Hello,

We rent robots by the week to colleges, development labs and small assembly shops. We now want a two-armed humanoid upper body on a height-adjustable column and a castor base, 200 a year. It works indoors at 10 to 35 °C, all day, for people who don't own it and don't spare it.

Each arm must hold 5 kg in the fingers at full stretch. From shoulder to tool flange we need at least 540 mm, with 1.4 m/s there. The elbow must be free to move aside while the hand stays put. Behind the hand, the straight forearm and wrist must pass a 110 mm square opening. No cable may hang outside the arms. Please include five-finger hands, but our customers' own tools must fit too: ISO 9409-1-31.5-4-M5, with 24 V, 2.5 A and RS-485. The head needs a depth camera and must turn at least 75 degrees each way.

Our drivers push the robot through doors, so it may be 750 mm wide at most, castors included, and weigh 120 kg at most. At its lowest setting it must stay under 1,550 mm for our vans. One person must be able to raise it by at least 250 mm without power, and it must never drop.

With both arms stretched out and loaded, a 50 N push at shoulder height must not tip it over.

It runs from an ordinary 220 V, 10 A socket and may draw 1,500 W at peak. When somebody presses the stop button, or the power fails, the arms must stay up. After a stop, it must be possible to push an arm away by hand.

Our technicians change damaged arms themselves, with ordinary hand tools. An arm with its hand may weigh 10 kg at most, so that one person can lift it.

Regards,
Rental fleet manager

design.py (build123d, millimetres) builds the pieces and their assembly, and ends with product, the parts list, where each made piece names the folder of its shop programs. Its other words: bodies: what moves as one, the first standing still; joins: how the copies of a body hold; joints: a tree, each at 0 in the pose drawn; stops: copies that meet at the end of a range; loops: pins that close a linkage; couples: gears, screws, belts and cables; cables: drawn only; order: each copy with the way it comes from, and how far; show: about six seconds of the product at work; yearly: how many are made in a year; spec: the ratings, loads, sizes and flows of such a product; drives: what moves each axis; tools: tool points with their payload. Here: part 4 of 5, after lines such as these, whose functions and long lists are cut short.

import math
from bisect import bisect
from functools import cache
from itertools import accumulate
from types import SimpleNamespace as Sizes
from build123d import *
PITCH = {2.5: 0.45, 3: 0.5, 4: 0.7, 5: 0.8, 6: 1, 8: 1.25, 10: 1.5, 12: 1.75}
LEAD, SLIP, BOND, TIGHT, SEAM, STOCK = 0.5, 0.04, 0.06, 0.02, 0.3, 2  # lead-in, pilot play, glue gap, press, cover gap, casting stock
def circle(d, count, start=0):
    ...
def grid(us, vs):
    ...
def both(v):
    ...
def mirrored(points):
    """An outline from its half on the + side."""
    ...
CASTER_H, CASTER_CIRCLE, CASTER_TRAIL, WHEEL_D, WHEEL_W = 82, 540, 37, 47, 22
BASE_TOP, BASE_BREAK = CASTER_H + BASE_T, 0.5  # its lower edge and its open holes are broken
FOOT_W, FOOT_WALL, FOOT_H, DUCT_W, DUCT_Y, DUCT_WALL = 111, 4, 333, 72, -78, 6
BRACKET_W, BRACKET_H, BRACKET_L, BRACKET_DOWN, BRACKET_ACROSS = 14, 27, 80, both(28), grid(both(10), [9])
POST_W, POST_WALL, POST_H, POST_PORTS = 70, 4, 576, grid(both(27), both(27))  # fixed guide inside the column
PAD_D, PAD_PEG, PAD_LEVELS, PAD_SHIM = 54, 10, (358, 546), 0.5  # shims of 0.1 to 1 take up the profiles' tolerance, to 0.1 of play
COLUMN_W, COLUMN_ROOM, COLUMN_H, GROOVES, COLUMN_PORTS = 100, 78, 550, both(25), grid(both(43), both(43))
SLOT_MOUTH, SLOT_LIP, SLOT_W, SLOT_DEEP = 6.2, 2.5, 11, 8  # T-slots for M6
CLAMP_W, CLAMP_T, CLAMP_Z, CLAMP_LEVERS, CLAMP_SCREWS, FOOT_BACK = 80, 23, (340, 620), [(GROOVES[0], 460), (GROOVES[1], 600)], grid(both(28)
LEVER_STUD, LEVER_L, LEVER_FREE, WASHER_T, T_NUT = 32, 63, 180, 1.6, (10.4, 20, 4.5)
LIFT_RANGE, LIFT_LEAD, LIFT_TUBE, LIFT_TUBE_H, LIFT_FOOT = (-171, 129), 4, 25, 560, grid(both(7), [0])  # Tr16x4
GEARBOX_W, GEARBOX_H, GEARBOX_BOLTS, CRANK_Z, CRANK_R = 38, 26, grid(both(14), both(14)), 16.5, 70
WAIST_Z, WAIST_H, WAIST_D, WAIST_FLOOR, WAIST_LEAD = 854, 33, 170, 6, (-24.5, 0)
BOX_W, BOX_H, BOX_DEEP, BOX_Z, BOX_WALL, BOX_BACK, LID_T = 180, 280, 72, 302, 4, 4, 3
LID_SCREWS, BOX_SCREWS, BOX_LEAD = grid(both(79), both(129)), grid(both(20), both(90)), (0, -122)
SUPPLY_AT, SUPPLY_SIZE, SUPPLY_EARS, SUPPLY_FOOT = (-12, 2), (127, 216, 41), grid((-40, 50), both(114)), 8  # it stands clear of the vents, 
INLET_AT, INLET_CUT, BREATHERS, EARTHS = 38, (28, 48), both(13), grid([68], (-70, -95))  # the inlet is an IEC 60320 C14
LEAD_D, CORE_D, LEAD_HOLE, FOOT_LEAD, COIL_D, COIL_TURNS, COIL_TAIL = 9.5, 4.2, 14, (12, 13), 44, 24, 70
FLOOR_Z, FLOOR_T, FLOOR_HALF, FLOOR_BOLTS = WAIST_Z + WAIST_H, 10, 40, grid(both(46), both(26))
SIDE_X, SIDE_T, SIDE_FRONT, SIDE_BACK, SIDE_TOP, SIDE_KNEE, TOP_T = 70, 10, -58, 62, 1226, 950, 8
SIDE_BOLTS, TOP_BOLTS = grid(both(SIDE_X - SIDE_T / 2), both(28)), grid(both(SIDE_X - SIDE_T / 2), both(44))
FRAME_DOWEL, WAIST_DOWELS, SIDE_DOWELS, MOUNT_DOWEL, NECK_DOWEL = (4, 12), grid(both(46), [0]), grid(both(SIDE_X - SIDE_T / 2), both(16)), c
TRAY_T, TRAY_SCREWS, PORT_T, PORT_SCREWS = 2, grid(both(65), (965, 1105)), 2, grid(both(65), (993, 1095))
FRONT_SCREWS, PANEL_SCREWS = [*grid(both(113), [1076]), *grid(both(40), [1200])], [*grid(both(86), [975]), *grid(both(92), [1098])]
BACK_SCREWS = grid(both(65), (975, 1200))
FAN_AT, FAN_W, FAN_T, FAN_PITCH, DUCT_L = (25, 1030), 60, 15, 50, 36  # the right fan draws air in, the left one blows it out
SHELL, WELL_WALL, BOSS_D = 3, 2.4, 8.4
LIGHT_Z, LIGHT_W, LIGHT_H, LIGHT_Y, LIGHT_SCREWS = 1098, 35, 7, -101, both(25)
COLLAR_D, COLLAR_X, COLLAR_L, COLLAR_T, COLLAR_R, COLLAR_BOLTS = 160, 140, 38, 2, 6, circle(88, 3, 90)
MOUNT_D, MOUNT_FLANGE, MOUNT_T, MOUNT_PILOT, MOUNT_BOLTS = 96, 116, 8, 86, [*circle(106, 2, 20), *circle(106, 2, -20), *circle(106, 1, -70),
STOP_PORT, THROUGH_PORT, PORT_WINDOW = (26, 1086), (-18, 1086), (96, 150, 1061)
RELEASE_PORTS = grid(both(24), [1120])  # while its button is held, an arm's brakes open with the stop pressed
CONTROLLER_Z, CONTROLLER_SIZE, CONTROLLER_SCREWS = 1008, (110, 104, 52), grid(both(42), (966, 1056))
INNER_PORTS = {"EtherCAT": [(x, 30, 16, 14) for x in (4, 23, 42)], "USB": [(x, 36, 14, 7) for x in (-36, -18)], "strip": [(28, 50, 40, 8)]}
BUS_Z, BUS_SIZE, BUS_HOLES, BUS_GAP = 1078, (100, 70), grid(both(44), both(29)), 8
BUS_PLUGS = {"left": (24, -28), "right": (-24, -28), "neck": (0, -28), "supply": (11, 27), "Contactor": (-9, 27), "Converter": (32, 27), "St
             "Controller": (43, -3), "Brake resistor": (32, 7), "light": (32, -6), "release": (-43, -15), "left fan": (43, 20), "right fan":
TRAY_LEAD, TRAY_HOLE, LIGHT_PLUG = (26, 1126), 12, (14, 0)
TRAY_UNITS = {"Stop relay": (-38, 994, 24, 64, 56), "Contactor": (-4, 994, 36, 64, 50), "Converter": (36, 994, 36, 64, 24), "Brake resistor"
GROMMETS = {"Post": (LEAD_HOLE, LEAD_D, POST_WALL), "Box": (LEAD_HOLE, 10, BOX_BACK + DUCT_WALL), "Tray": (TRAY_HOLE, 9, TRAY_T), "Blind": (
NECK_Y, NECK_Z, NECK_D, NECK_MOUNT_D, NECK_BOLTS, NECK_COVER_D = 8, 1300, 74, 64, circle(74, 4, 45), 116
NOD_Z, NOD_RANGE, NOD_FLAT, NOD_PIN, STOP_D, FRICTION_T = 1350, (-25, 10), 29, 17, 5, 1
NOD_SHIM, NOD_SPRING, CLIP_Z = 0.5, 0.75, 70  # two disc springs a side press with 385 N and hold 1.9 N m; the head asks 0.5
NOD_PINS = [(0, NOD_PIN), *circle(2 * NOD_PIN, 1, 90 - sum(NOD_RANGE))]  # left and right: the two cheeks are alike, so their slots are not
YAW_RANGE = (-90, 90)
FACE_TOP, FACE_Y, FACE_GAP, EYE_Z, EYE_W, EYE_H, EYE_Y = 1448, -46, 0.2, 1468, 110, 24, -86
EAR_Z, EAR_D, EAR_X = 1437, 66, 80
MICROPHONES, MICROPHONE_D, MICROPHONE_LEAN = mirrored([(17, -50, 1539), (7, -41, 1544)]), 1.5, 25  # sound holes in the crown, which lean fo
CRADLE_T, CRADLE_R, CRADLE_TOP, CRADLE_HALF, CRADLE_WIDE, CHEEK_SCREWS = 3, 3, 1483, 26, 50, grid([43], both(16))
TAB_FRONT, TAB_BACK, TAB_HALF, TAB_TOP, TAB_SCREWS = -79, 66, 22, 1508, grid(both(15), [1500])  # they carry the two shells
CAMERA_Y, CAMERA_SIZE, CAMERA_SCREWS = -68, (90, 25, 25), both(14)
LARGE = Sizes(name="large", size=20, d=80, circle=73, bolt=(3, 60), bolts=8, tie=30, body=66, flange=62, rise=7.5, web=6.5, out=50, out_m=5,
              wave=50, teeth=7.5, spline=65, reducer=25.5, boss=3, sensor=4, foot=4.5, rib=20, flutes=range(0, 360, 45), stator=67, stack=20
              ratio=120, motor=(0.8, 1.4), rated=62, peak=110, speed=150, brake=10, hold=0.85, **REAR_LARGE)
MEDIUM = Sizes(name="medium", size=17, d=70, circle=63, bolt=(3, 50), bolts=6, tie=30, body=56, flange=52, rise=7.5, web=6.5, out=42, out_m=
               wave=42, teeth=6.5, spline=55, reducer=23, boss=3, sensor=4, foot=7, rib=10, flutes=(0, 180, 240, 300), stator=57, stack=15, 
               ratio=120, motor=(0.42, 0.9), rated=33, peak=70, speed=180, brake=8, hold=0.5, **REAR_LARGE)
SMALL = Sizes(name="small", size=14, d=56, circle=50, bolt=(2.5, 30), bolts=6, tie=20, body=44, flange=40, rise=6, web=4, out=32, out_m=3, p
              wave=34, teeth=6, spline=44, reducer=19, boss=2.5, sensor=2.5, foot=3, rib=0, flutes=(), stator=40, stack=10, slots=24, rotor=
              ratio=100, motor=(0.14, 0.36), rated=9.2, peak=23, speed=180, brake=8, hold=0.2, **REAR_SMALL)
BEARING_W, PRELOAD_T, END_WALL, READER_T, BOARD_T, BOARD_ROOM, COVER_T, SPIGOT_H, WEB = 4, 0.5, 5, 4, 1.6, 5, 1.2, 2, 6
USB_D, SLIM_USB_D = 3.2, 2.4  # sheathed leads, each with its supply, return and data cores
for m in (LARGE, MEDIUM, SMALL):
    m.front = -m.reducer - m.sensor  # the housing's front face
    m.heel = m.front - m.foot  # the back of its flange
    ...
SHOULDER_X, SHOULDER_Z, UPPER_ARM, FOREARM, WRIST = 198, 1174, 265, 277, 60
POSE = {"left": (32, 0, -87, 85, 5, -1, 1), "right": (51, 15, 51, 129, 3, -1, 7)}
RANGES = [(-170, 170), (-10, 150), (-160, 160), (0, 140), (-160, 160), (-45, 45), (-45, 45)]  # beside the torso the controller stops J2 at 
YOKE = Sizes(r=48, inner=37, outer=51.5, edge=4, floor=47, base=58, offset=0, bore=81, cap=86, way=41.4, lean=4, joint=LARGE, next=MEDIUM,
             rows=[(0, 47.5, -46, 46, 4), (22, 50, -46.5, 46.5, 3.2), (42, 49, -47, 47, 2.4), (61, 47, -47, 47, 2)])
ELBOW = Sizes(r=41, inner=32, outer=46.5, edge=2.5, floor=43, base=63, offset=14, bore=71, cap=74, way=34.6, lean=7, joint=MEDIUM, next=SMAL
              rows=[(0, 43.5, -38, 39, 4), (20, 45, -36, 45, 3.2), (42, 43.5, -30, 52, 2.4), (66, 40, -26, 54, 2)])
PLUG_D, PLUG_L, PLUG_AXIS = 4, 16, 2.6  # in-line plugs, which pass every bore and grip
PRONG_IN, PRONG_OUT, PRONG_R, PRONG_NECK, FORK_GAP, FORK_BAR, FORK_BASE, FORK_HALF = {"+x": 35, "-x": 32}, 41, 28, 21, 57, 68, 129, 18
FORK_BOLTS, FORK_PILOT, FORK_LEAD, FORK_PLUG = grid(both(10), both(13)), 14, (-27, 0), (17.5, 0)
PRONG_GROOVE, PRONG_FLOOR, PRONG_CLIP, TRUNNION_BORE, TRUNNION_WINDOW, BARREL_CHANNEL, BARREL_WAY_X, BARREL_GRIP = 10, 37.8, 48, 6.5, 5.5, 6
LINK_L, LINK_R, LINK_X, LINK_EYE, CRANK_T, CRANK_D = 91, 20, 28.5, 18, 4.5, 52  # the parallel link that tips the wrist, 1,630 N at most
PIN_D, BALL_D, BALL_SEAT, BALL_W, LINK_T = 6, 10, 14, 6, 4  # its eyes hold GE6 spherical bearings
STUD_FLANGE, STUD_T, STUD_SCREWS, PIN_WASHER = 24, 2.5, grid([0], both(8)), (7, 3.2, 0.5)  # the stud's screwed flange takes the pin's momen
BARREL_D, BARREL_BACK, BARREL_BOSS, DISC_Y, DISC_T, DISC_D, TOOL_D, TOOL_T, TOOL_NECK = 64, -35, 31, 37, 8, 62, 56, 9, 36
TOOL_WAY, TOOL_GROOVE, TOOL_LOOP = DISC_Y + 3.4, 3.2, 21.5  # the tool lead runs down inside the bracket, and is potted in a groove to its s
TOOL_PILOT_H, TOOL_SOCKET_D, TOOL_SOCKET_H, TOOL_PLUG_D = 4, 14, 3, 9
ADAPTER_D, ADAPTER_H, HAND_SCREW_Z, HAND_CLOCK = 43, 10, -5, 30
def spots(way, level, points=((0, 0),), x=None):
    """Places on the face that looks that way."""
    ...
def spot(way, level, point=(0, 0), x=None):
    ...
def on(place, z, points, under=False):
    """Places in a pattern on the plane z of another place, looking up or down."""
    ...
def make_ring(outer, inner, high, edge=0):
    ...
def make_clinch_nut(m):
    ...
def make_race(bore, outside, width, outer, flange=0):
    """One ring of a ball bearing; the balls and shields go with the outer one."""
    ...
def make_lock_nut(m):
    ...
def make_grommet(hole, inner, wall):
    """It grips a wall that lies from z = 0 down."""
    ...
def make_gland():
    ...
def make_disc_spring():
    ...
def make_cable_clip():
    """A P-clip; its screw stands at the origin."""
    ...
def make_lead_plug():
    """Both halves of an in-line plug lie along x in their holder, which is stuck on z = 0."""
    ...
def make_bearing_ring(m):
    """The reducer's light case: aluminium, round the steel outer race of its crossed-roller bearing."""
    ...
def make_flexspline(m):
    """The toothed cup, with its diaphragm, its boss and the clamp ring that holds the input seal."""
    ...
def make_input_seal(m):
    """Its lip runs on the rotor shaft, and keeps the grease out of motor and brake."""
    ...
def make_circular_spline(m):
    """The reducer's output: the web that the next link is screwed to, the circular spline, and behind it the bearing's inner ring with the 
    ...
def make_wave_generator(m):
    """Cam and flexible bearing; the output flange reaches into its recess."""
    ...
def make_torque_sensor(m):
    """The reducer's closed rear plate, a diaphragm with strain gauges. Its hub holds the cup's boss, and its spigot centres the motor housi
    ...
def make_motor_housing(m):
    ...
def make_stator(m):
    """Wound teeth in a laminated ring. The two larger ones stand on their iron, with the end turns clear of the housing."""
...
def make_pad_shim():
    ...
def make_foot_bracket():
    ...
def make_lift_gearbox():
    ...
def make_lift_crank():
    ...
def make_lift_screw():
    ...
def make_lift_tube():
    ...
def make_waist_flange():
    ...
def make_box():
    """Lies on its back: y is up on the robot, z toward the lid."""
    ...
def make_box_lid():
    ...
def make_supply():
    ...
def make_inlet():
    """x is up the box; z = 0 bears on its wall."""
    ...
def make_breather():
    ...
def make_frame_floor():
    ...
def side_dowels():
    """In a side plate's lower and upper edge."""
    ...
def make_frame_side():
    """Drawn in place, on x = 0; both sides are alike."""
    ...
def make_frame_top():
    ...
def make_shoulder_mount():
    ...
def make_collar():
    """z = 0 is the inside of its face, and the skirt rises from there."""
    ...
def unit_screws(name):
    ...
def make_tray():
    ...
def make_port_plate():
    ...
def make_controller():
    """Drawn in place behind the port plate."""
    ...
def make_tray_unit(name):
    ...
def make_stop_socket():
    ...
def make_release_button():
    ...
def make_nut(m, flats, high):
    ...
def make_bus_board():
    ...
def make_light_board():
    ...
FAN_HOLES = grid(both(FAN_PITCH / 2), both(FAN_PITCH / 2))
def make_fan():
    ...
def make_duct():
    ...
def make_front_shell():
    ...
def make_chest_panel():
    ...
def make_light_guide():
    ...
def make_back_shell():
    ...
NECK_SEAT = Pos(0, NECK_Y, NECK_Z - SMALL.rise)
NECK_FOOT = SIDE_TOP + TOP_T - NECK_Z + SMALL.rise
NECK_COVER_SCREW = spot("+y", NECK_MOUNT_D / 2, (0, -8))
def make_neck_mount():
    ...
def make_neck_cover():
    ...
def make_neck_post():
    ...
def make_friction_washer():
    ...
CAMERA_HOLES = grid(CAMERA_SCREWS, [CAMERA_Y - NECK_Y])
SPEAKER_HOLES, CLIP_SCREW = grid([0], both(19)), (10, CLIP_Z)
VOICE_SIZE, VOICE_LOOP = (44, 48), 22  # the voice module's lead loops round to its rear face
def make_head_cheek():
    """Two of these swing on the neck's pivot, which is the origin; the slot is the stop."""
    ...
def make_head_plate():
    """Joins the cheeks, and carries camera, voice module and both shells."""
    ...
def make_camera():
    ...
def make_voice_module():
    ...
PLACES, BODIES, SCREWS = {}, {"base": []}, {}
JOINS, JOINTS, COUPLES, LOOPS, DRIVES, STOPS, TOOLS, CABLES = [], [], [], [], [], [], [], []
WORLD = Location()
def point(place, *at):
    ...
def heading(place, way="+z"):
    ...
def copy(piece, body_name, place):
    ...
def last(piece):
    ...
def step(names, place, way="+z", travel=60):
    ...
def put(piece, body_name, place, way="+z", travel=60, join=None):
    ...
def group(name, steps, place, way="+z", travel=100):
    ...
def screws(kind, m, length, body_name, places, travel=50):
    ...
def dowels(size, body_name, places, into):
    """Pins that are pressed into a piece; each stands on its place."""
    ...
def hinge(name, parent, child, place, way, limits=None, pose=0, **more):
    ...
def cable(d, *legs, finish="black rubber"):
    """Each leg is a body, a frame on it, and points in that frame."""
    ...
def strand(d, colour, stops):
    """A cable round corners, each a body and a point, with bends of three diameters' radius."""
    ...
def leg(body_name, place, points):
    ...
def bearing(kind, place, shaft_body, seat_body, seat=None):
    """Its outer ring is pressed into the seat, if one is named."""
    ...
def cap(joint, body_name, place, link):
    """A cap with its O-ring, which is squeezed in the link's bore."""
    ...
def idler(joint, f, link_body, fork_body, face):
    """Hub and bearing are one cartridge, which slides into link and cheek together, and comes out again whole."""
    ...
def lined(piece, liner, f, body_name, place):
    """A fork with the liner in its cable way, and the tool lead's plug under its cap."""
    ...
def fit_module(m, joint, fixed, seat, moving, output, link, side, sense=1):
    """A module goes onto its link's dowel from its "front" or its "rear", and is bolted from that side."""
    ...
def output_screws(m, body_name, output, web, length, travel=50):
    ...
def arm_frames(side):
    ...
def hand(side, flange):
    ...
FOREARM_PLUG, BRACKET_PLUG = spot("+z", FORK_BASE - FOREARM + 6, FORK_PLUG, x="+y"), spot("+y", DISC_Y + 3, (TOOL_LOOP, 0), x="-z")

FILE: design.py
def arm(side):
    """The steps that hang one arm on its J1 module, and those that fit its hand."""
    f0, f1, f2, f3, f4, f5, f6, f7 = arm_frames(side)
    shoulder, yoke, upper, elbow, forearm, wrist, tool, crank, link = (f"{side} {n}" for n in ("shoulder", "yoke", "upper arm", "elbow", "forearm", "wrist", "tool", "crank", "link"))
    j1, j2, j3, j4, j5, j6, j7 = (f"{side} J{k}" for k in range(1, 8))
    q, fork, ring, centre = POSE[side], f2 * TO_YOKE, f3 * Pos(0, 0, -UPPER_ARM), f5 * Pos(0, 0, -FOREARM)
    motor = centre * Pos(0, 0, LINK_L)
    turned = motor * Rot(q[5], 0, 0)
    out2, out3 = fork * spot("+x", YOKE.inner - LARGE.rise, x="+z"), fork * spot("+z", J3_SEAT.position.Z)
    out4, out5 = f4 * J4_OUTPUT, f4 * Pos(0, ELBOW.offset, 0) * J5_OUTPUT
    out6, out7 = turned * J6_SEAT * CLOCK, f7 * J7_OUTPUT
    pins = f6 * STUD_AT, turned * STUD_AT

    hinge(j1, "torso", shoulder, f1 * J1_SEAT, "-z" if side == "left" else "+z", RANGES[0], q[0])
    hinge(j2, shoulder, yoke, f1 * J2_SEAT, "-z", RANGES[1], q[1])
    hinge(j3, yoke, upper, out3, "+z", RANGES[2], q[2])
    hinge(j4, upper, elbow, ring * J4_SEAT, "-z", RANGES[3], q[3])
    hinge(j5, elbow, forearm, out5, "+z", RANGES[4], q[4])
    hinge(j6, forearm, crank, motor * J6_SEAT, "+z", RANGES[5], q[5])
    hinge(side + " wrist", forearm, wrist, centre, "+x", RANGES[5], q[5])
    hinge(link, crank, link, pins[1] * Pos(0, 0, BALL_W / 2), "+z")
    hinge(j7, wrist, tool, f6 * J7_SEAT, "+z", RANGES[6], q[6])
    LOOPS.append({"between": [link, wrist], "at": point(pins[0], 0, 0, BALL_W / 2), "axis": heading(pins[0])})

    barrel = [put("Wrist barrel", wrist, f6), put("Barrel grip", wrist, f6 * spot("+y", BARREL_GRIP[0], (BARREL_WAY_X, 0)), join=("Wrist barrel", "glue")),
              put("Link stud", wrist, pins[0], join=("Wrist barrel", "press")), screws("Sunk screw", 3, 6, wrist, on(pins[0], 0, STUD_SCREWS)),
              *fit_module(SMALL, j7, wrist, f6 * J7_SEAT, tool, out7, "Wrist barrel", "front"), put("Tool bracket", tool, f7, "+y", 80), output_screws(SMALL, tool, out7, 3, 6),
              put("Bracket liner", tool, f7 * Pos(0, TOOL_WAY, TOOL_T + 1 - WRIST), "-z", join=("Tool bracket", "glue")),
              put("Tool socket", tool, f7 * Pos(0, 0, TOOL_PILOT_H - WRIST), "-z", join=("Tool bracket", "glue")), put("Lead plug", tool, f7 * BRACKET_PLUG, travel=20, join=("Tool bracket", "glue")),
              *cap("Wrist", tool, f7 * spot("+y", DISC_Y + DISC_T), "Tool bracket")]
    rod = [put("Wrist link", link, Location(Plane(point(pins[0], 0, 0, (BALL_W - LINK_T) / 2), heading(centre, "+y"), heading(centre, "+x")))), bearing("GE6", pins[0], wrist, link, "Wrist link")]
    JOINS.append([last("Bearing GE6 inner"), last("Link stud"), "press"])
    barrel += group(link, [*rod, bearing("GE6", pins[1], crank, link, "Wrist link")], pins[0], travel=20)
    # The link's upper eye goes onto the crank's pin with the barrel swung out, and the barrel then swings in between the prongs
    built, swung = group(side + " barrel", barrel, centre, "+x", 90)
    wrist_unit = [put("Wrist fork", forearm, centre), put("Harness clip", forearm, centre * spot("-x", -PRONG_FLOOR, (0, PRONG_CLIP)), travel=20, join=("Wrist fork", "glue")),
                  *fit_module(SMALL, j6, forearm, motor * J6_SEAT, crank, out6, "Wrist fork", "front"),
                  put("Wrist crank", crank, turned * J6_SEAT * Pos(0, 0, SMALL.rise)), screws("Sunk screw", 3, 8, crank, on(out6, SMALL.rise + CRANK_T, SMALL.output)),
                  built, {**swung, "turn": {"at": point(pins[1], 0, 0, 0), "axis": heading(centre, "-x"), "angle": 65}},
                  put("Pin washer", crank, pins[1] * Pos(0, 0, BALL_W), travel=20), screws("Button screw", 3, 6, crank, [pins[1] * Pos(0, 0, BALL_W + PIN_WASHER[2])])]
    # Each trunnion gets its bearing on the bench; a stepped mandrel then presses on head and outer ring together
    for way, s, trunnion in (("+x", 1, "Trunnion"), ("-x", -1, "Hollow trunnion")):
        boss = f6 * spot(way, s * BARREL_BOSS)
        pivot = [bearing("F6901", centre * spot(way, s * PRONG_IN[way]), wrist, forearm, "Wrist fork"), put(trunnion, wrist, boss, join=("Bearing F6901 inner", "press"))]
        wrist_unit += group(f"{side} {trunnion.lower()}", pivot, boss, travel=60)
        JOINS.append([last(trunnion), last("Wrist barrel"), "press"])
    lower = [put("Forearm", forearm, f5), put("Forearm grommet", forearm, f5 * spot("-z", FORK_BASE - FOREARM, FORK_LEAD)), *group(side + " wrist unit", wrist_unit, f5, "-z", 90),
             screws("Cap screw", 4, 12, forearm, [f5 * p for p in spots("+z", FORK_BASE - FOREARM + 5, FORK_BOLTS)], 90), put("Lead plug", forearm, f5 * FOREARM_PLUG, travel=90, join=("Forearm", "glue"))]
    for half in (f5, f5 * Rot(0, 0, 180)):
        lower += [put("Wrist cover", forearm, half, "+x"), screws("Sunk screw", 3, 10, forearm, [half * p for p in tongue_screws(PRONG_OUT + 4)])]
    lower += [*fit_module(SMALL, j5, forearm, f5 * J5_SEAT, elbow, out5, "Forearm", "front", -1), *lined("Elbow fork", "Way liner", ELBOW, elbow, f4), output_screws(SMALL, elbow, out5, WEB - 1, 8, 100)]
    whole = [put("Upper arm", upper, f3), put("Arm grille", upper, f3, "-y", join=("Upper arm", "glue")),
             *fit_module(MEDIUM, j3, upper, f3 * J3_SEAT, yoke, out3, "Upper arm", "front", -1), *lined("Shoulder yoke", "Yoke liner", YOKE, yoke, fork), output_screws(MEDIUM, yoke, out3, WEB, 12, 100),
             *group(side + " lower arm", lower, f4, "-z", 110), *fit_module(MEDIUM, j4, upper, ring * J4_SEAT, elbow, out4, "Upper arm", "rear"), output_screws(MEDIUM, elbow, out4, WEB, 12),
             *idler("Elbow", ELBOW, upper, elbow, f3 * ELBOW_IDLER),
             *(k for way, s in (("+x", 1), ("-x", -1)) for k in cap("Elbow", elbow, f4 * spot(way, s * ELBOW.outer, x="+y" if s > 0 else "-y"), "Elbow fork"))]
    return [put("Shoulder housing", shoulder, f1, "+x"), output_screws(LARGE, shoulder, f1 * J1_SEAT, WEB, 12, 100), put("Shoulder cover", shoulder, f1, "+x", 30, ("Shoulder housing", "glue")),
            *group(side + " arm", whole, f2, "-z", 110), *fit_module(LARGE, j2, shoulder, f1 * J2_SEAT, yoke, out2, "Shoulder housing", "rear", -1), output_screws(LARGE, yoke, out2, WEB, 12),
            *idler("Shoulder", YOKE, shoulder, yoke, f1 * SHOULDER_IDLER),
            *(k for way, s in (("+x", 1), ("-x", -1)) for k in cap("Shoulder", yoke, fork * spot(way, s * YOKE.outer, x="+y" if s > 0 else "-y"), "Shoulder yoke")),
            *hand(side, f7 * Pos(0, 0, -WRIST))]


BOX_AT = spot("-y", DUCT_Y, (0, BOX_Z))
GEARBOX_AT = Pos(0, 0, WAIST_Z + WAIST_FLOOR)
UNCLAMPED = {"lower clamp": LEVER_FREE, "upper clamp": LEVER_FREE}


def clamp():
    steps = [put("Clamp plate", "base", WORLD, "+y"), screws("Cap screw", 6, 16, "base", spots("+y", FOOT_REAR + 8.5, CLAMP_SCREWS))]
    for name, at in zip(UNCLAMPED, CLAMP_LEVERS):
        seat = spot("+y", CLAMP_FACE + WASHER_T, at, x="-z")
        steps += [put("T-nut", "base", spot("+y", COLUMN_W / 2 - SLOT_LIP, at), "-y", COLUMN_H), put("Clamp washer", "base", seat * Pos(0, 0, -WASHER_T)), put("Clamp lever", name, seat)]
        JOINTS.append({"name": name, "type": "screw", "on": "base", "moves": name, "at": point(seat, 0, 0, 0), "axis": [0, 1, 0], "pitch": PITCH[6], "range": [0, LEVER_FREE],
                       "holds_by": [last("Clamp lever"), last("Clamp washer")]})
    return steps


def stand():
    floor, waist = Pos(0, 0, BASE_TOP), Pos(0, 0, WAIST_Z)
    steps = [put("Base plate", "base", Pos(0, 0, CASTER_H))]
    for k in range(4):
        place, name = Rot(0, 0, 90 * k) * Pos(-CASTER_CIRCLE / 2, 0, 0), f"caster {k + 1}"
        axle = place * spot("+y", -WHEEL_W / 2, (CASTER_TRAIL, WHEEL_D / 2))
        steps.append(step([copy("Caster plate", "base", place), copy("Caster body", name, place), copy("Caster wheel", name + " wheel", axle)], place, "-z", 30))
        hinge(name, "base", name, place * Pos(0, 0, 70), "+z")
        hinge(name + " wheel", name, name + " wheel", axle * Pos(0, 0, WHEEL_W / 2), "+z")
    steps += [put("Post", "base", floor), screws("Cap screw", 8, 40, "base", spots("-z", CASTER_H, POST_PORTS), 10),
              put("Post grommet", "base", floor * spot("-y", -POST_W / 2, FOOT_LEAD))]
    for p in pad_places():
        steps += [put("Pad shim", "base", floor * p), put("Slide pad", "base", floor * p * Pos(0, 0, PAD_SHIM), join=("Post", "press"))]
    foot, sides = [put("Foot", "base", floor)], [floor * Rot(0, 0, turn) * Pos(FOOT_W / 2, 0, 0) for turn in (0, 180)]
    for place in sides:
        foot += [put("Foot bracket", "base", place, "+x"), screws("Cap screw", 5, 20, "base", [place * p for p in spots("+x", 8, BRACKET_ACROSS)]),
                 *(put("Lock nut M5", "base", place * p, travel=15) for p in spots("-x", -FOOT_WALL, BRACKET_ACROSS))]
    steps += [*group("foot", foot, floor, travel=600), screws("Cap screw", 5, 20, "base", [place * p for place in sides for p in spots("+z", 11, grid([BRACKET_W / 2], BRACKET_DOWN))]),
              put("Column", "torso", Pos(0, 0, WAIST_Z - COLUMN_H), travel=420), *clamp(), put("Waist flange", "torso", waist), screws("Cap screw", 6, 35, "torso", spots("+z", WAIST_Z + 20, COLUMN_PORTS)),
              *dowels(FRAME_DOWEL, "torso", spots("+z", FLOOR_Z - 7, WAIST_DOWELS), "Waist flange"),
              put("Waist liner", "torso", waist * Pos(*WAIST_LEAD, 0), join=("Waist flange", "glue")),
              step([copy("Lift gearbox", "torso", GEARBOX_AT), copy("Lift crank", "crank", GEARBOX_AT * Pos(0, 0, CRANK_Z)), copy("Lift screw", "lift screw", GEARBOX_AT), copy("Lift tube", "base", floor)], WORLD, travel=800),
              screws("Cap screw", 4, 25, "torso", on(GEARBOX_AT, 19, GEARBOX_BOLTS)), screws("Cap screw", 5, 35, "base", spots("-z", CASTER_H, LIFT_FOOT), 10)]
    JOINTS.append({"name": "lift", "type": "slide", "on": "base", "moves": "torso", "at": [0, 0, BASE_TOP + sum(PAD_LEVELS) / 2], "axis": [0, 0, 1], "range": list(LIFT_RANGE),
                   "holds_by": ["T-nut-1", "Column-1"]})
    hinge("lift screw", "torso", "lift screw", GEARBOX_AT * Pos(0, 0, 5), "+z")
    hinge("crank", "torso", "crank", GEARBOX_AT * Pos(0, 14, CRANK_Z), "+y", [v * 360 / LIFT_LEAD for v in LIFT_RANGE], holds_by=["Lift crank-1", "Lift gearbox-1"], after=UNCLAMPED)
    COUPLES.extend([{"follows": "lift screw", "drive": "crank", "ratio": 1, "between": ["Lift screw-1", "Lift crank-1"], "unit": True},
                    {"follows": "lift", "drive": "lift screw", "ratio": LIFT_LEAD / 360, "between": ["Lift tube-1", "Lift screw-1"], "unit": True}])
    STOPS.extend([{"joint": "lift", "at": LIFT_RANGE[0], "between": ["Waist flange-1", "Post-1"]}, {"joint": "lift", "at": LIFT_RANGE[1], "between": ["Lift screw-1", "Lift tube-1"]}])
    supply, inlet = BOX_AT * Pos(*SUPPLY_AT, BOX_BACK), BOX_AT * spot("+x", BOX_W / 2 - 1.5, (0, INLET_AT))
    tag = lambda place: [put("Earth tag", "base", place, travel=80), put("Lock washer", "base", place * Pos(0, 0, 0.8), travel=80)]
    stud = BOX_AT * spot("-z", BOX_DEEP + LID_T)
    lid = [put("Box lid", "base", BOX_AT * Pos(0, 0, BOX_DEEP)), put("Earth stud", "base", stud, "-z", join=("Box lid", "press")), *tag(stud * Pos(0, 0, LID_T)), put("Earth nut", "base", stud * Pos(0, 0, LID_T + 1.3))]
    return [*steps, put("Box", "base", BOX_AT), screws("Sunk screw", 5, 10, "base", on(BOX_AT, BOX_BACK, BOX_SCREWS), 80), put("Box grommet", "base", BOX_AT * Pos(*BOX_LEAD, BOX_BACK), travel=80),
            put("Power supply", "base", supply, travel=80), screws("Cap screw", 4, 6, "base", on(supply, 2, SUPPLY_EARS), 80),
            put("Mains inlet", "base", inlet), screws("Sunk screw", 3, 6, "base", on(inlet, 2, grid(both(29), [0]))),
            *(k for p in on(BOX_AT, BOX_BACK, EARTHS) for k in tag(p)), screws("Cap screw", 4, 6, "base", on(BOX_AT, BOX_BACK + 1.3, EARTHS), 80),
            *(put("Breather", "base", BOX_AT * p, travel=15, join=("Box", "snap")) for p in spots("-y", 1.5 - BOX_H / 2, grid(BREATHERS, [INLET_AT]))),
            *group("lid", lid, BOX_AT), screws("Button screw", 5, 12, "base", on(BOX_AT, BOX_DEEP + LID_T, LID_SCREWS))]

def frame():
    t, tray_y, port_y = "torso", SIDE_FRONT - TRAY_T, SIDE_BACK + PORT_T
    steps = [put("Frame floor", t, Pos(0, 0, FLOOR_Z)), put("Gland", t, Pos(*WAIST_LEAD, FLOOR_Z + FLOOR_T))]
    for s in both(1):
        plate, way = Pos(s * (SIDE_X - SIDE_T / 2), 0, 0), "+x" if s > 0 else "-x"
        pins = [plate * at * Pos(0, 0, -7) for at in side_dowels()] + spots(way, s * (SIDE_X - 7), [(u, v + SHOULDER_Z) for u, v in MOUNT_DOWEL])
        steps += group(way + " side", [put("Frame side", t, plate), *dowels(FRAME_DOWEL, t, pins, "Frame side")], WORLD)
    steps = [*group("frame", [*steps, screws("Cap screw", 5, 14, t, spots("-z", FLOOR_Z + 5.5, SIDE_BOLTS))], WORLD), screws("Cap screw", 6, 20, t, spots("+z", FLOOR_Z + FLOOR_T, FLOOR_BOLTS), 20),
             put("Frame top", t, Pos(0, 0, SIDE_TOP)), screws("Cap screw", 5, 16, t, spots("+z", SIDE_TOP + TOP_T, TOP_BOLTS)),
             *dowels(FRAME_DOWEL, t, on(Pos(0, NECK_Y, 0), SIDE_TOP + TOP_T - 7, NECK_DOWEL), "Frame top")]
    for side, way, s in (("left", "+x", 1), ("right", "-x", -1)):
        f0, f1 = arm_frames(side)[:2]
        seat, fan = f0 * J1_SEAT, spot(way, s * SIDE_X, FAN_AT)
        face = COLLAR_X - COLLAR_T - abs(seat.position.X)
        mount = [put("Shoulder mount", t, seat), *fit_module(LARGE, side + " J1", t, seat, side + " shoulder", f1 * J1_SEAT, "Shoulder mount", "rear", -s)]
        steps += [*group(side + " mount", mount, seat, travel=40), screws("Cap screw", 5, 16, t, on(seat, SIDE_X + MOUNT_T - abs(seat.position.X), MOUNT_BOLTS)),
                  put("Collar", t, seat * Pos(0, 0, face) * Rot(0, 180, 0), "-z"), screws("Button screw", 3, 8, t, on(seat, face + COLLAR_T, COLLAR_BOLTS)),
                  put("Fan", t, fan), put("Duct", t, fan * Pos(0, 0, FAN_T)), screws("Cap screw", 4, 25, t, on(fan, FAN_T + 3, FAN_HOLES))]
    board = spot("+y", SIDE_FRONT + BUS_GAP - TRAY_T, (0, BUS_Z))
    tray = [put("Tray", t, spot("-y", SIDE_FRONT)), put("Tray grommet", t, spot("+y", SIDE_FRONT, TRAY_LEAD)), *(put("Standoff", t, p, "-z", join=("Tray", "press")) for p in spots("+y", tray_y, [(x, z + BUS_Z) for x, z in BUS_HOLES]))]
    for name, (x, z, *_) in TRAY_UNITS.items():
        way, face, back = ("-y", tray_y, ("+y", SIDE_FRONT)) if name == "Brake resistor" else ("+y", SIDE_FRONT, ("-y", tray_y))
        tray += [*(put("Clinch nut M3", t, p, join=("Tray", "press")) for p in spots(*back, unit_screws(name))), put(name, t, spot(way, face, (x, z))),
                 screws("Cap screw", 3, 6, t, [p * Pos(0, 0, 2) for p in spots(way, face, unit_screws(name))], 60)]
    tray += [put("Bus board", t, board), screws("Cap screw", 3, 6, t, on(board, BOARD_T, BUS_HOLES))]
    stop = spot("+y", port_y, STOP_PORT)
    ports = [put("Port plate", t, spot("-y", port_y)), put("Controller", t, WORLD, "-y"), screws("Button screw", 3, 8, t, spots("+y", port_y, CONTROLLER_SCREWS)),
             put("Stop socket", t, stop), put("Socket nut", t, spot("-y", SIDE_BACK, STOP_PORT)), put("Blind grommet", t, spot("+y", port_y, THROUGH_PORT))]
    for at in RELEASE_PORTS:
        ports += [put("Release button", t, spot("+y", port_y, at)), put("Button nut", t, spot("-y", SIDE_BACK, at))]
    lamp = spot("-y", LIGHT_Y + BOARD_T, (0, LIGHT_Z))
    panel = [put("Chest panel", t, WORLD), put("Light guide", t, spot("-y", LIGHT_Y - 2.5, (0, LIGHT_Z)), join=("Chest panel", "glue")), put("Light board", t, lamp, "-z"),
             screws("Tapping screw", 2.9, 9.5, t, on(lamp, 0, grid(LIGHT_SCREWS, [0]), True))]
    return [*steps, *group("tray", tray, WORLD, "-y"), screws("Cap screw", 4, 10, t, spots("-y", tray_y, TRAY_SCREWS)), *neck(),
            put("Front shell", t, WORLD, "-y", 140), *group("panel", panel, WORLD, "-y", 80), screws("Tapping screw", 4.2, 13, t, spots("+y", SIDE_FRONT, FRONT_SCREWS + PANEL_SCREWS), 20),
            *group("ports", ports, WORLD, "+y"), screws("Button screw", 4, 10, t, spots("+y", port_y, PORT_SCREWS)), put("Back shell", t, WORLD, "+y", 140),
            screws("Cap screw", 4, 12, t, spots("+y", port_y + WELL_WALL, BACK_SCREWS[::2]) + spots("+y", SIDE_BACK + WELL_WALL, BACK_SCREWS[1::2]))]


def neck():
    t, post = "torso", Pos(0, NECK_Y, NECK_Z)
    hinge("head yaw", t, "neck", NECK_SEAT, "+z", YAW_RANGE)
    mount = [put("Neck mount", t, NECK_SEAT), *fit_module(SMALL, "head yaw", t, NECK_SEAT, "neck", NECK_SEAT, "Neck mount", "rear")]
    return [*group("neck mount", mount, WORLD), screws("Cap screw", 4, 12, t, on(NECK_SEAT, NECK_FOOT + 6, NECK_BOLTS)),
            put("Neck cover", t, NECK_SEAT), screws("Cap screw", 3, 8, t, [NECK_SEAT * NECK_COVER_SCREW * Pos(0, 0, 4.5)]),
            put("Neck post", "neck", post), output_screws(SMALL, "neck", NECK_SEAT, 5, 8, 80)]


NOD_AT = Pos(0, NECK_Y, NOD_Z)
HEAD_PLUGS = [NOD_AT * at for at in spots("-x", NOD_FLAT + FRICTION_T, grid(both(4), [CLIP_Z + 29]), x="+z")]


def skull():
    h, top, cheek = "head", CRADLE_TOP - NOD_Z, NOD_FLAT + FRICTION_T + CRADLE_T
    sides = (("+x", 1), ("-x", -1))
    clip = NOD_AT * spot("-x", NOD_FLAT + FRICTION_T, CLIP_SCREW, x="-y")
    cradle = [put("Head plate", h, NOD_AT), *(put("Clinch nut M4", h, p, travel=20, join=("Head plate", "press")) for p in spots("-y", TAB_BACK - CRADLE_T, TAB_SCREWS)),
              put("Head cheek", h, NOD_AT, "-z"), put("Cable clip", h, clip), screws("Button screw", 3, 5, h, [clip * Pos(0, 0, 2)]),
              *(put("USB plug", h, at, travel=20, join=("Head cheek", "glue")) for at in HEAD_PLUGS), put("Head cheek", h, NOD_AT * Rot(0, 0, 180), "-z"),
              screws("Button screw", 4, 12, h, on(NOD_AT, top, mirrored(CHEEK_SCREWS))), *(put("Lock nut M4", h, p, travel=20) for p in on(NOD_AT, top - 2 * CRADLE_T, mirrored(CHEEK_SCREWS), True)),
              put("Camera", h, Pos(0, CAMERA_Y, CRADLE_TOP - CRADLE_T), "-y"), put("Voice module", h, NOD_AT * Pos(0, 0, top - CRADLE_T), "+y"),
              screws("Button screw", 3, 8, h, on(NOD_AT, top, CAMERA_HOLES + SPEAKER_HOLES))]
    steps = group("cradle", cradle, WORLD, travel=60)
    for (way, s), pin in zip(sides, NOD_PINS):
        flat, shim = NOD_AT * spot(way, s * NOD_FLAT, x="+z"), cheek - NOD_FLAT
        steps += [put("Friction washer", "neck", flat, "+y"), put("Pivot shim", "neck", flat * Pos(0, 0, shim)), put("Disc spring", "neck", flat * Pos(0, 0, shim + NOD_SHIM)),
                  put("Disc spring", "neck", flat * Pos(0, 0, shim + NOD_SHIM + 2 * NOD_SPRING) * Rot(180, 0, 0), "-z"), put("Head pivot", "neck", flat),
                  put("Stop pin", "neck", NOD_AT * spot(way, s * (cheek - 12), pin), join=("Neck post", "press"))]
    hinge("head pitch", "neck", h, NOD_AT, "-x", NOD_RANGE, holds_by=["Friction washer-1", "Head cheek-1"])
    STOPS.extend({"joint": "head pitch", "at": v, "between": ["Head cheek-1", "Stop pin-1"]} for v in NOD_RANGE)
    face = [put("Head front", h, WORLD), put("Face panel", h, WORLD, "-y", 100, ("Head front", "glue")), put("Eye window", h, spot("-y", EYE_Y + 2, (0, EYE_Z)), join=("Head front", "glue")),
            put("Microphone strip", h, WORLD, "+y", 70, ("Head front", "glue"))]
    return [*steps, *group("face", face, WORLD, "-y", 140), screws("Tapping screw", 4.2, 13, h, spots("+y", TAB_FRONT + CRADLE_T, TAB_SCREWS)),
            put("Head back", h, WORLD, "+y", 120), screws("Cap screw", 4, 8, h, spots("+y", TAB_BACK + WELL_WALL, TAB_SCREWS)),
            *(put("Ear", h, spot(way, s * EAR_X, (0, EAR_Z)), join=("Head back", "glue")) for way, s in sides)]


ORDER = [*stand(), *frame(), *skull(), *arm("left"), *arm("right")]


# ---- Harness
STRANDS = {"48 V": "red", "0 V": "black", "bus": "grey", "tool": "blue"}
STRAND_D, STRAND_AT, PLUG_H, CROSS_H = 1.8, 0.95, 1.5, 3.6  # off the bundle's middle; over a board, at a plug and under the cover's roof
IN, OUT = -1, 1


def on_bus(plug, *more):
    """From a plug on the bus board, on through points of the torso."""
    x, y = BUS_PLUGS[plug]
    face = SIDE_FRONT + BUS_GAP - TRAY_T + BOARD_T
    return "torso", WORLD, [(x, face, BUS_Z - y), (x, face + 14, BUS_Z - y), *more]


def terminal(unit, across=0):
    """Down into the upper terminals of a unit on the tray."""
    x, z, _, h, deep = TRAY_UNITS[unit]
    return [(x + across, SIDE_FRONT + deep + 2, z + h / 2 + 2), (x + across, SIDE_FRONT + deep - 8, z + h / 2 - 4)]


def bundle(stops, spread=grid(both(STRAND_AT), both(STRAND_AT)), across=None):
    """Strands side by side along one way; the first and last stop only give it its heading. across: where the pairs lie at its start."""
    ways = [(b - a).normalized() for (_, a), (_, b) in zip(stops, stops[1:])]
    side = Vector(across) if across else Plane((0, 0, 0), z_dir=ways[0]).x_dir
    offsets, out = [side * u + ways[0].cross(side) * v for u, v in spread], [[] for _ in spread]
    for (body_name, at), a, b in zip(stops[1:], ways, ways[1:]):
        mitre = (a + b).normalized()
        for k, offset in enumerate(offsets):
            out[k].append((body_name, at + offset - a * (offset.dot(mitre) / a.dot(mitre))))
            offsets[k] = offset - (a + b) * (offset.dot(b) / (1 + a.dot(b)))
    return out


def along_axis(m, port, z):
    """Each strand from its plug to the axis, and along that to z. The tool lead passes the board by."""
    level, mouth, w, e = m.top - PLUG_H, port * (m.mouth + 1), port * m.poles / 2, port * STRAND_AT
    return [[(mouth, w, level), (e, e, level), (e, e, z)], [(mouth, -w, level), (e, -e, level), (e, -e, z)], [(0, -mouth, level), (-e, -e, level), (-e, -e, z)], [(-e, e, z)]]


def sideways(m, port, *more):
    """Each strand from its plug across the bore and out under the roof, through the far slot; more: further points as (x, z). The strands lie flat here."""
    low, level, mouth, w = m.top - PLUG_H, m.top - CROSS_H, port * (m.mouth + 1), port * m.poles / 2
    flat = lambda k: [(-port * x, port * k * STRAND_AT, z) for x, z in [(m.mouth + 1, level), *more]]
    return [[(mouth, w, low), (mouth - 3 * port, w, low), *flat(3)], [(mouth, -w, low), (mouth - 3 * port, -w, low), *flat(-3)],
            [(0, -mouth, low), (0, -port * STRAND_AT, level + 0.6), *flat(-1)], [(-port * 0.5, 0, level), *flat(1)]]


def legs(body_name, place, strands):
    return [leg(body_name, place, points) for points in strands]


def fork_way(f):
    """Out of the bore, under the cap, down the driven cheek, and along the groove into the next joint's bore."""
    x, y, mouth = f.inner + WEB + 3.2, f.offset, way_length(f) - f.base
    down = lambda z: (f.way + 0.8 + (z + f.base) * math.tan(math.radians(f.lean)), y, z)
    turn = [(x, 0, -f.joint.out / 2), (x - 1.2, y - 0.5, mouth + 7)] if y else [(x, 0, mouth + 12), (x - 2.4, 0, mouth + 5)]
    return [(0, 0, 0), (x, 0, 0), *turn, down(mouth - 2), down(4.3 - f.base), (0, y, 5.6 - f.base), (0, y, -f.base - 30)]


def round_screws(r, sides):
    """Half an octagon about an output's screws, as (across, along), with a plug in its middle: the points up to the plug, and so many sides on from it."""
    corner = max(r * math.tan(math.pi / 8), PLUG_L / 2 + 2.4)
    return [(0, 0), (0, r), (corner, r), (r, corner), (r, PLUG_L / 2)], [(r, -PLUG_L / 2), (r, -corner), (corner, -r)][:sides + 1]


def arm_cables(side):
    """48 V, 0 V and bus run from board to board. The tool lead runs beside them from the bus board to the tool socket, in five lengths:
    it has a plug, on a loop, under the caps of shoulder, elbow and wrist, and over the wrist fork's screws."""
    f0, f1, f2, f3, f4, f5, f6, f7 = arm_frames(side)
    shoulder, yoke, upper, elbow, forearm, wrist, tool = (f"{side} {n}" for n in ("shoulder", "yoke", "upper arm", "elbow", "forearm", "wrist", "tool"))
    s, centre, base = 1 if side == "left" else -1, f5 * Pos(0, 0, -FOREARM), FORK_BASE - FOREARM
    j1, j2, j3, j4, j5 = f0 * J1_SEAT, f1 * J2_SEAT, f3 * J3_SEAT, f3 * Pos(0, 0, -UPPER_ARM) * J4_SEAT, f5 * J5_SEAT
    j6, j7 = centre * Pos(0, 0, LINK_L) * J6_SEAT, f6 * J7_SEAT
    bore = lambda body_name, seat, m, port: legs(body_name, seat, along_axis(m, port, m.top + 14))
    rear = lambda body_name, seat, m, port: legs(body_name, seat, along_axis(m, port, m.top - 7))
    ring = lambda body_name, seat, m, *more: legs(body_name, seat, sideways(m, IN, (m.cover / 2 - 0.6, m.top - CROSS_H), *more))
    slot = lambda body_name, seat, port, x: legs(body_name, seat, sideways(SMALL, port, (x, SMALL.top - CROSS_H)))
    under_cap = lambda body_name, place, f: [leg(body_name, place, [(f.inner + WEB + PLUG_AXIS, *p) for p in some]) for some in round_screws(plug_circle(f), 1 if f.offset else 2)]
    plug, over, low, (x, y), (lead, _) = on_bus(side)[2], base + 11.6, base + 6 + PLUG_AXIS, FORK_PLUG, FORK_LEAD
    on_bulkhead = (leg(forearm, f5, [(0, 0, over), (0, -22, over), (x, -22, low), (x, y - PLUG_L / 2, low)]), leg(forearm, f5, [(x, y + PLUG_L / 2, low), (x, 23, low), (lead, 23, over)]))
    prong, past_j4, slot_y = -PRONG_FLOOR - 3.5, MEDIUM.heel - 4, J7_SEAT.position.Y + SMALL.top - 2.8
    runs = [([leg("torso", WORLD, [(u + 3 * k - 4.5, v, w) for u, v, w in plug]) for k in range(4)],
             leg("torso", WORLD, [plug[1], (s * 24, -14, 1140), (s * 24, 0, SHOULDER_Z), (s * 60, 0, SHOULDER_Z)]), rear("torso", j1, LARGE, IN), None),
            (bore("torso", j1, LARGE, OUT), leg(shoulder, f1, [(-70, 0, 0), (-45, 0, 0), (-44, -11, 0), (-30, -22, 0)]), ring(shoulder, j2, LARGE, (LARGE.cover / 2 - 0.6, LARGE.top + 8), (35, LARGE.top + 15.5)), None),
            (bore(shoulder, j2, LARGE, OUT), leg(yoke, f2 * TO_YOKE, fork_way(YOKE)), bore(upper, j3, MEDIUM, IN), (*under_cap(yoke, f2 * TO_YOKE, YOKE), 2)),
            (rear(upper, j3, MEDIUM, OUT), leg(upper, f3, [(0, 0, -130), (0, 3, -147), (-6, 26, -172), (-13, 32, -205)]) + leg(upper, j4, [(48, 0, past_j4), (31, 0, past_j4)]),
             ring(upper, j4, MEDIUM, (MEDIUM.cover / 2 - 0.6, MEDIUM.top + 11), (31, MEDIUM.top + 18), (31, past_j4), (39, past_j4)), None),
            (bore(upper, j4, MEDIUM, OUT), leg(elbow, f4, fork_way(ELBOW)), bore(forearm, j5, SMALL, IN), (*under_cap(elbow, f4, ELBOW), 2)),
            (rear(forearm, j5, SMALL, OUT), leg(forearm, f5, [(0, 0, -120), (0, 0, over), (lead, 0, over), (lead, 0, base - 5), (-38, 0, base - 14)]), slot(forearm, j6, IN, 23), (*on_bulkhead, 1)),
            (slot(forearm, j6, OUT, LINK_L - PRONG_CLIP + 6), leg(forearm, centre, [(prong, 0, PRONG_CLIP), (prong, 0, 18), (prong, 0, 0)]) +
             leg(wrist, f6, [(BARREL_WAY_X, 0, 0), (BARREL_WAY_X, slot_y, 0), (-17, slot_y, 0), (0, slot_y, 0)]), slot(wrist, j7, IN, 11), None)]
    tool_lead = []
    for start, way, end, loop in runs:
        *strands, through = bundle(way, across=heading(f5, "+y") if way[-1][0] == wrist else None)
        for a, b, c, colour in zip(start, strands, end, STRANDS.values()):
            strand(STRAND_D, colour, a + b + c[::-1])
        tool_lead += start[-1]
        if loop:
            before, after, skipped = loop
            strand(STRAND_D, STRANDS["tool"], tool_lead + before)
            tool_lead, through = after, through[skipped:]
        tool_lead += through + end[-1][::-1]
    groove, level = TOOL_PILOT_H + TOOL_SOCKET_H / 2 - 0.8 - WRIST, DISC_Y + 3 + PLUG_AXIS
    before, after = ([(u, level, v) for u, v in some] for some in round_screws(TOOL_LOOP, 1))
    strand(STRAND_D, STRANDS["tool"], tool_lead + leg(tool, f7, before))
    strand(STRAND_D, STRANDS["tool"], leg(tool, f7, [*after, (11, level, -19.5), (0, DISC_Y + 4.3, -19.5), (0, DISC_Y + 2.7, -29), (0, TOOL_WAY, groove), (0, TOOL_SOCKET_D / 2 - 0.5, groove)]))
    strand(3, "black", leg(tool, f7, [(0, 0, 1 - WRIST - ADAPTER_H), (0, 0, -1 - WRIST - ADAPTER_H)]))
    for u, colour in ((-0.7, "red"), (0.7, "black")):
        cable(1.2, on_bus(side + " fan", (s * 50, -8, 1070 + u), (s * 56, FAN_AT[0] - 6, 1066 + u), (s * 62, FAN_AT[0] + u, 1048), (s * SIDE_X, FAN_AT[0] + u, FAN_AT[1] + 10)), finish=colour + " rubber")


def supply_cables():
    rear, (x, y), end, deep = BOX_W / 2 - 27.5, SUPPLY_AT, SUPPLY_SIZE[1] / 2 - 5, BOX_BACK + SUPPLY_FOOT + 24
    tags = [(u - 1, v + 3.5) for u, v in EARTHS]
    cable(6, ("base", BOX_AT, [(rear, 10, INLET_AT), (rear - 4, 26, 48), (rear - 8, 70, 62), (x + 26, y + end, 60), (x + 20, y + end, deep)]), finish="grey rubber")
    cable(3, ("base", BOX_AT, [(rear, -12, INLET_AT), (rear - 5, -26, 34), (rear - 2, -52, 16), (*tags[0], BOX_BACK + 0.8)]), finish="green rubber")
    cable(3, ("base", BOX_AT, [(*tags[1], BOX_BACK + 0.8), (rear, -86, 30), (rear - 6, -78, 58), (16, -66, 62), (-24, -36, 62), (-18, -4, 64), (-3.5, 0, BOX_DEEP - 0.8)]), finish="green rubber")
    (x, low), bay, plug, steps = (FOOT_LEAD[0], BASE_TOP + FOOT_LEAD[1]), DUCT_Y + 18, on_bus("supply")[2], 6 * COIL_TURNS + 1
    turn = lambda angle, z: (*circle(COIL_D, 1, angle)[0], z)
    top, grip = WAIST_Z - COIL_TAIL, -POST_W / 2 - 3
    coil = [*(turn(60 * k, low + 2 + (top - low - 2) * k / steps) for k in range(steps + 1)), turn(115, top + 14), turn(155, top + 36)]
    cable(LEAD_D, ("base", WORLD, [(x, grip, low), (x, grip + 8, low), (x, grip + 11, low), *coil[:steps // 2]]),
          ("torso", WORLD, [*coil[steps // 2:], *((*WAIST_LEAD, z) for z in (WAIST_Z - 6, WAIST_Z + 8, FLOOR_Z + 38))]), finish="orange rubber")
    below = leg("base", BOX_AT, [(0, v, deep + CORE_D / 2) for v in (y, y - end, BOX_LEAD[1])]) + leg("base", WORLD, [(0, bay, BOX_Z + BOX_LEAD[1]), (x, bay, low), (x, grip, low), (x, 0, low)])
    above = leg("torso", WORLD, [*((*WAIST_LEAD, FLOOR_Z + z) for z in (0, 38, 50)), (-8, 1, 968), (8, 1, 1025), (plug[0][0], -20, plug[0][2]), plug[0], (plug[0][0], SIDE_FRONT, plug[0][2])])
    for way in (below, above):
        for stops, colour in zip(bundle(way, grid(both(CORE_D / 2 + 0.1), [0])), ("red", "black")):
            strand(CORE_D, colour, stops)


def torso_cables():
    lid, (x, z) = CONTROLLER_Z + CONTROLLER_SIZE[1] / 2, TRAY_LEAD
    cable(7, on_bus("Contactor", (-8, -14, 1044), *terminal("Contactor", -4)), finish="orange rubber")
    cable(4, on_bus("Converter", (34, -26, 1040), *terminal("Converter")))
    cable(5, on_bus("Stop relay", (-44, -12, 1056), *terminal("Stop relay", -6)))
    cable(3, ("torso", WORLD, [*terminal("Stop relay", 8)[::-1], (-22, 2, 1036), *terminal("Contactor", -14)]))
    cable(4, ("torso", WORLD, [(STOP_PORT[0], SIDE_BACK + PORT_T - 14, STOP_PORT[1]), (22, 36, 1085), (-28, 8, 1068), *terminal("Stop relay", 1)]), finish="yellow rubber")
    for k, (u, v, *_) in enumerate(INNER_PORTS["EtherCAT"] + INNER_PORTS["strip"]):
        start = [(a, b, c + 12 - 7 * k) for a, b, c in on_bus("Controller")[2]]
        strand(3, "green" if k < 3 else "black", leg("torso", WORLD, [*start, (u, v, lid + 20), (u, v, lid - 6)]))
    cable(4, on_bus("Brake resistor", (x + 14, -32, 1104), (x + 4, -44, z - 3), (x + 2, SIDE_FRONT - 2, z), (x - 6, -74, z), (8, -74, z + 4), (6, -68, z + 6)))
    cable(2, on_bus("light", (13, -32, 1104), (x - 5, -44, z - 2), (x - 3, SIDE_FRONT - 2, z), (x - 4, -76, z - 9), (LIGHT_PLUG[0], -90, LIGHT_Z + 2), (LIGHT_PLUG[0], LIGHT_Y + BOARD_T, LIGHT_Z)))
    for k, (end, colour) in enumerate(zip(along_axis(SMALL, IN, SMALL.top - 10)[:3], STRANDS.values())):
        start = [(a + 3 * k - 3, b, c) for a, b, c in on_bus("neck", (0, -14, 1140))[2]]
        strand(STRAND_D, colour, leg("torso", WORLD, start) + leg("torso", NECK_SEAT, end[::-1]))
    for k, (u, v) in enumerate(RELEASE_PORTS):
        start = [(a, b, c + 3 - 3 * k) for a, b, c in on_bus("release")[2]]
        for side, colour in zip(both(0.75), ("red", "yellow")):
            strand(1.4, colour, leg("torso", WORLD, [(a, b, c + side) for a, b, c in (*start, (-30, 20, v - 6 * k), (u, 36, v), (u, SIDE_BACK + PORT_T - 14, v))]))
    # The USB leads are threaded up the neck with their slim plugs first, and meet the camera's and the voice module's own leads on the head's cheek
    eye, rear = CRADLE_TOP - CRADLE_T - 12, NECK_Y + VOICE_SIZE[1] / 2
    to_camera = lambda x: [(x, CAMERA_Y + CAMERA_SIZE[1] / 2, eye)]
    to_voice = lambda x: [(x, rear + VOICE_LOOP, eye), (x - VOICE_LOOP, rear + VOICE_LOOP, eye), (x - VOICE_LOOP, rear, eye)]
    for port, u, d, at, onward in zip(INNER_PORTS["USB"], both(1.7), (USB_D, SLIM_USB_D), HEAD_PLUGS, (to_camera, to_voice)):
        low, high = (point(at, v, 0, PLUG_AXIS) for v in both(PLUG_L / 2))
        cable(d, ("torso", WORLD, [(*port[:2], lid - 6), (port[0], 34, lid + 30), (0, NECK_Y + u, 1190), (0, NECK_Y + u, NECK_Z - 45)]), ("neck", WORLD, [(0, NECK_Y + u, NECK_Z + 4), (-8, NECK_Y + u, NOD_Z)]),
              ("head", WORLD, [*((NOD_FLAT + FRICTION_T - 4.5, NECK_Y + u, NOD_Z + CLIP_Z + v) for v in both(6)), low]), finish="blue rubber")
        strand(USB_D, "blue", leg("head", WORLD, [high, (*high[:2], eye), *onward(high[0])]))
    x, y, z = MICROPHONES[-1]
    way = leg("head", WORLD, [(x, y + 8, z), (x, y + 8, z - 2), (x, y + 8, z - 12), (-28, -28, CRADLE_TOP + 8), (-28, -28, eye), (-14, -28, eye), (-14, NECK_Y - 24, eye), (-14, NECK_Y, eye)])
    for stops, colour in zip(bundle(way, circle(1, 3)), ("red", "black", "grey")):
        strand(0.8, colour, stops)


supply_cables()
torso_cables()
arm_cables("left")
arm_cables("right")

def copies(piece, shape):
    return [place * shape for place in PLACES[piece]]


if __name__ == "__main__":
    assembly = Compound(children=[
        *copies("Base plate", make_base_plate()),  # Base plate
        *copies("Caster plate", make_caster_plate()),  # Caster plate
        *copies("Caster body", make_caster_body()),  # Caster body
        *copies("Caster wheel", make_caster_wheel()),  # Caster wheel
        *copies("Post", make_post()),  # Post
        *copies("Post grommet", make_grommet(*GROMMETS["Post"])),  # Post grommet
        *copies("Pad shim", make_pad_shim()),  # Pad shim
        *copies("Slide pad", make_slide_pad()),  # Slide pad
        *copies("Foot", make_foot()),  # Foot
        *copies("Foot bracket", make_foot_bracket()),  # Foot bracket
        *copies("Lock nut M5", make_lock_nut(5)),  # Lock nut M5
        *copies("Clamp plate", make_clamp_plate()),  # Clamp plate
        *copies("Clamp washer", make_ring(12, 6.4, WASHER_T)),  # Clamp washer
        *copies("Clamp lever", make_clamp_lever()),  # Clamp lever
        *copies("T-nut", make_t_nut()),  # T-nut
        *copies("Column", make_column()),  # Column
        *copies("Waist flange", make_waist_flange()),  # Waist flange
        *copies("Waist liner", make_ring(LEAD_D + 2 - BOND, LEAD_D + 0.6, WAIST_FLOOR, 0.2)),  # Waist liner

        *copies("Lift gearbox", make_lift_gearbox()),  # Lift gearbox
        *copies("Lift crank", make_lift_crank()),  # Lift crank
        *copies("Lift screw", make_lift_screw()),  # Lift screw
        *copies("Lift tube", make_lift_tube()),  # Lift tube
        *copies("Box lid", make_box_lid()),  # Box lid
        *copies("Earth stud", make_ring(4, 0, 10)),  # Earth stud
        *copies("Earth tag", make_ring(8, 4.3, 0.8)),  # Earth tag
        *copies("Lock washer", make_ring(8, 4.3, 0.5)),  # Lock washer
        *copies("Earth nut", make_nut(4, 7, 3.2)),  # Earth nut
        *copies("Box", make_box()),  # Box
        *copies("Box grommet", make_grommet(*GROMMETS["Box"])),  # Box grommet
        *copies("Power supply", make_supply()),  # Power supply
        *copies("Mains inlet", make_inlet()),  # Mains inlet
        *copies("Breather", make_breather()),  # Breather
        *copies("Frame floor", make_frame_floor()),  # Frame floor
        *copies("Gland", make_gland()),  # Gland
        *copies("Frame side", make_frame_side()),  # Frame side
        *copies("Frame top", make_frame_top()),  # Frame top
        *copies("Shoulder mount", make_shoulder_mount()),  # Shoulder mount
        *copies("Motor housing large", make_motor_housing(LARGE)),  # Motor housing large
        *copies("Bearing 6704 inner", make_race(LARGE.shaft, LARGE.bearing, BEARING_W, False)),  # Bearing 6704 inner
        *copies("Bearing 6704 outer", make_race(LARGE.shaft, LARGE.bearing, BEARING_W, True)),  # Bearing 6704 outer
        *copies("Stator large", make_stator(LARGE)),  # Stator large
        *copies("Rotor shaft large", make_rotor_shaft(LARGE)),  # Rotor shaft large
        *copies("Magnet ring large", make_magnet_ring(LARGE)),  # Magnet ring large
        *copies("Torque sensor large", make_torque_sensor(LARGE)),  # Torque sensor large
        *copies("Bearing ring large", make_bearing_ring(LARGE)),  # Bearing ring large
        *copies("Flexspline large", make_flexspline(LARGE)),  # Flexspline large
        *copies("Input seal large", make_input_seal(LARGE)),  # Input seal large
        *copies("Circular spline large", make_circular_spline(LARGE)),  # Circular spline large
        *copies("Wave generator large", make_wave_generator(LARGE)),  # Wave generator large
        *copies("Preload spring large", make_preload_spring(LARGE)),  # Preload spring large
        *copies("Output flange large", make_output_flange(LARGE)),  # Output flange large
        *copies("Centre tube large", make_centre_tube(LARGE)),  # Centre tube large
        *copies("Bore liner large", make_bore_liner(LARGE)),  # Bore liner large
        *copies("Brake large", make_brake(LARGE)),  # Brake large
        *copies("Brake disc large", make_brake_disc(LARGE)),  # Brake disc large
        *copies("Encoder reader large", make_encoder_reader(LARGE)),  # Encoder reader large
        *copies("Motor encoder ring large", make_encoder_ring(LARGE, True)),  # Motor encoder ring large
        *copies("Output encoder ring large", make_encoder_ring(LARGE, False)),  # Output encoder ring large
        *copies("Drive board large", make_drive_board(LARGE)),  # Drive board large
        *copies("Lead grip large", make_lead_grip(LARGE)),  # Lead grip large
        *copies("Rear cover large", make_rear_cover(LARGE)),  # Rear cover large
        *copies("Collar", make_collar()),  # Collar
        *copies("Fan", make_fan()),  # Fan
        *copies("Duct", make_duct()),  # Duct
        *copies("Tray", make_tray()),  # Tray
        *copies("Tray grommet", make_grommet(*GROMMETS["Tray"])),  # Tray grommet
        *copies("Standoff", make_ring(4.2, 3, BUS_GAP)),  # Standoff
        *copies("Clinch nut M3", make_clinch_nut(3)),  # Clinch nut M3
        *copies("Stop relay", make_tray_unit("Stop relay")),  # Stop relay
        *copies("Contactor", make_tray_unit("Contactor")),  # Contactor
        *copies("Converter", make_tray_unit("Converter")),  # Converter
        *copies("Brake resistor", make_tray_unit("Brake resistor")),  # Brake resistor
        *copies("Bus board", make_bus_board()),  # Bus board
        *copies("Port plate", make_port_plate()),  # Port plate
        *copies("Controller", make_controller()),  # Controller
        *copies("Stop socket", make_stop_socket()),  # Stop socket
        *copies("Socket nut", make_nut(12, 18, 6)),  # Socket nut
        *copies("Blind grommet", make_grommet(*GROMMETS["Blind"])),  # Blind grommet
        *copies("Release button", make_release_button()),  # Release button
        *copies("Button nut", make_nut(12, 18, 6)),  # Button nut
        *copies("Chest panel", make_chest_panel()),  # Chest panel
        *copies("Light guide", make_light_guide()),  # Light guide
        *copies("Light board", make_light_board()),  # Light board
        *copies("Neck mount", make_neck_mount()),  # Neck mount
        *copies("Motor housing small", make_motor_housing(SMALL)),  # Motor housing small
        *copies("Bearing 6702 inner", make_race(SMALL.shaft, SMALL.bearing, BEARING_W, False)),  # Bearing 6702 inner
        *copies("Bearing 6702 outer", make_race(SMALL.shaft, SMALL.bearing, BEARING_W, True)),  # Bearing 6702 outer
        *copies("Stator small", make_stator(SMALL)),  # Stator small
        *copies("Rotor shaft small", make_rotor_shaft(SMALL)),  # Rotor shaft small
        *copies("Magnet ring small", make_magnet_ring(SMALL)),  # Magnet ring small
        *copies("Torque sensor small", make_torque_sensor(SMALL)),  # Torque sensor small
        *copies("Bearing ring small", make_bearing_ring(SMALL)),  # Bearing ring small
        *copies("Flexspline small", make_flexspline(SMALL)),  # Flexspline small
        *copies("Input seal small", make_input_seal(SMALL)),  # Input seal small
        *copies("Circular spline small", make_circular_spline(SMALL)),  # Circular spline small
        *copies("Wave generator small", make_wave_generator(SMALL)),  # Wave generator small
        *copies("Preload spring small", make_preload_spring(SMALL)),  # Preload spring small
        *copies("Output flange small", make_output_flange(SMALL)),  # Output flange small
        *copies("Centre tube small", make_centre_tube(SMALL)),  # Centre tube small
        *copies("Bore liner small", make_bore_liner(SMALL)),  # Bore liner small
        *copies("Brake small", make_brake(SMALL)),  # Brake small
        *copies("Brake disc small", make_brake_disc(SMALL)),  # Brake disc small
        *copies("Encoder reader small", make_encoder_reader(SMALL)),  # Encoder reader small
        *copies("Motor encoder ring small", make_encoder_ring(SMALL, True)),  # Motor encoder ring small
        *copies("Output encoder ring small", make_encoder_ring(SMALL, False)),  # Output encoder ring small
        *copies("Drive board small", make_drive_board(SMALL)),  # Drive board small
        *copies("Lead grip small", make_lead_grip(SMALL)),  # Lead grip small
        *copies("Rear cover small", make_rear_cover(SMALL)),  # Rear cover small
        *copies("Neck cover", make_neck_cover()),  # Neck cover
        *copies("Neck post", make_neck_post()),  # Neck post
        *copies("Front shell", make_front_shell()),  # Front shell
        *copies("Back shell", make_back_shell()),  # Back shell
        *copies("Head plate", make_head_plate()),  # Head plate
        *copies("Clinch nut M4", make_clinch_nut(4)),  # Clinch nut M4
        *copies("Head cheek", make_head_cheek()),  # Head cheek
        *copies("Cable clip", make_cable_clip()),  # Cable clip
        *copies("USB plug", make_lead_plug()),  # USB plug
        *copies("Lock nut M4", make_lock_nut(4)),  # Lock nut M4
        *copies("Camera", make_camera()),  # Camera
        *copies("Voice module", make_voice_module()),  # Voice module
        *copies("Friction washer", make_friction_washer()),  # Friction washer
        *copies("Pivot shim", make_ring(14, 8.1, NOD_SHIM)),  # Pivot shim
        *copies("Disc spring", make_disc_spring()),  # Disc spring
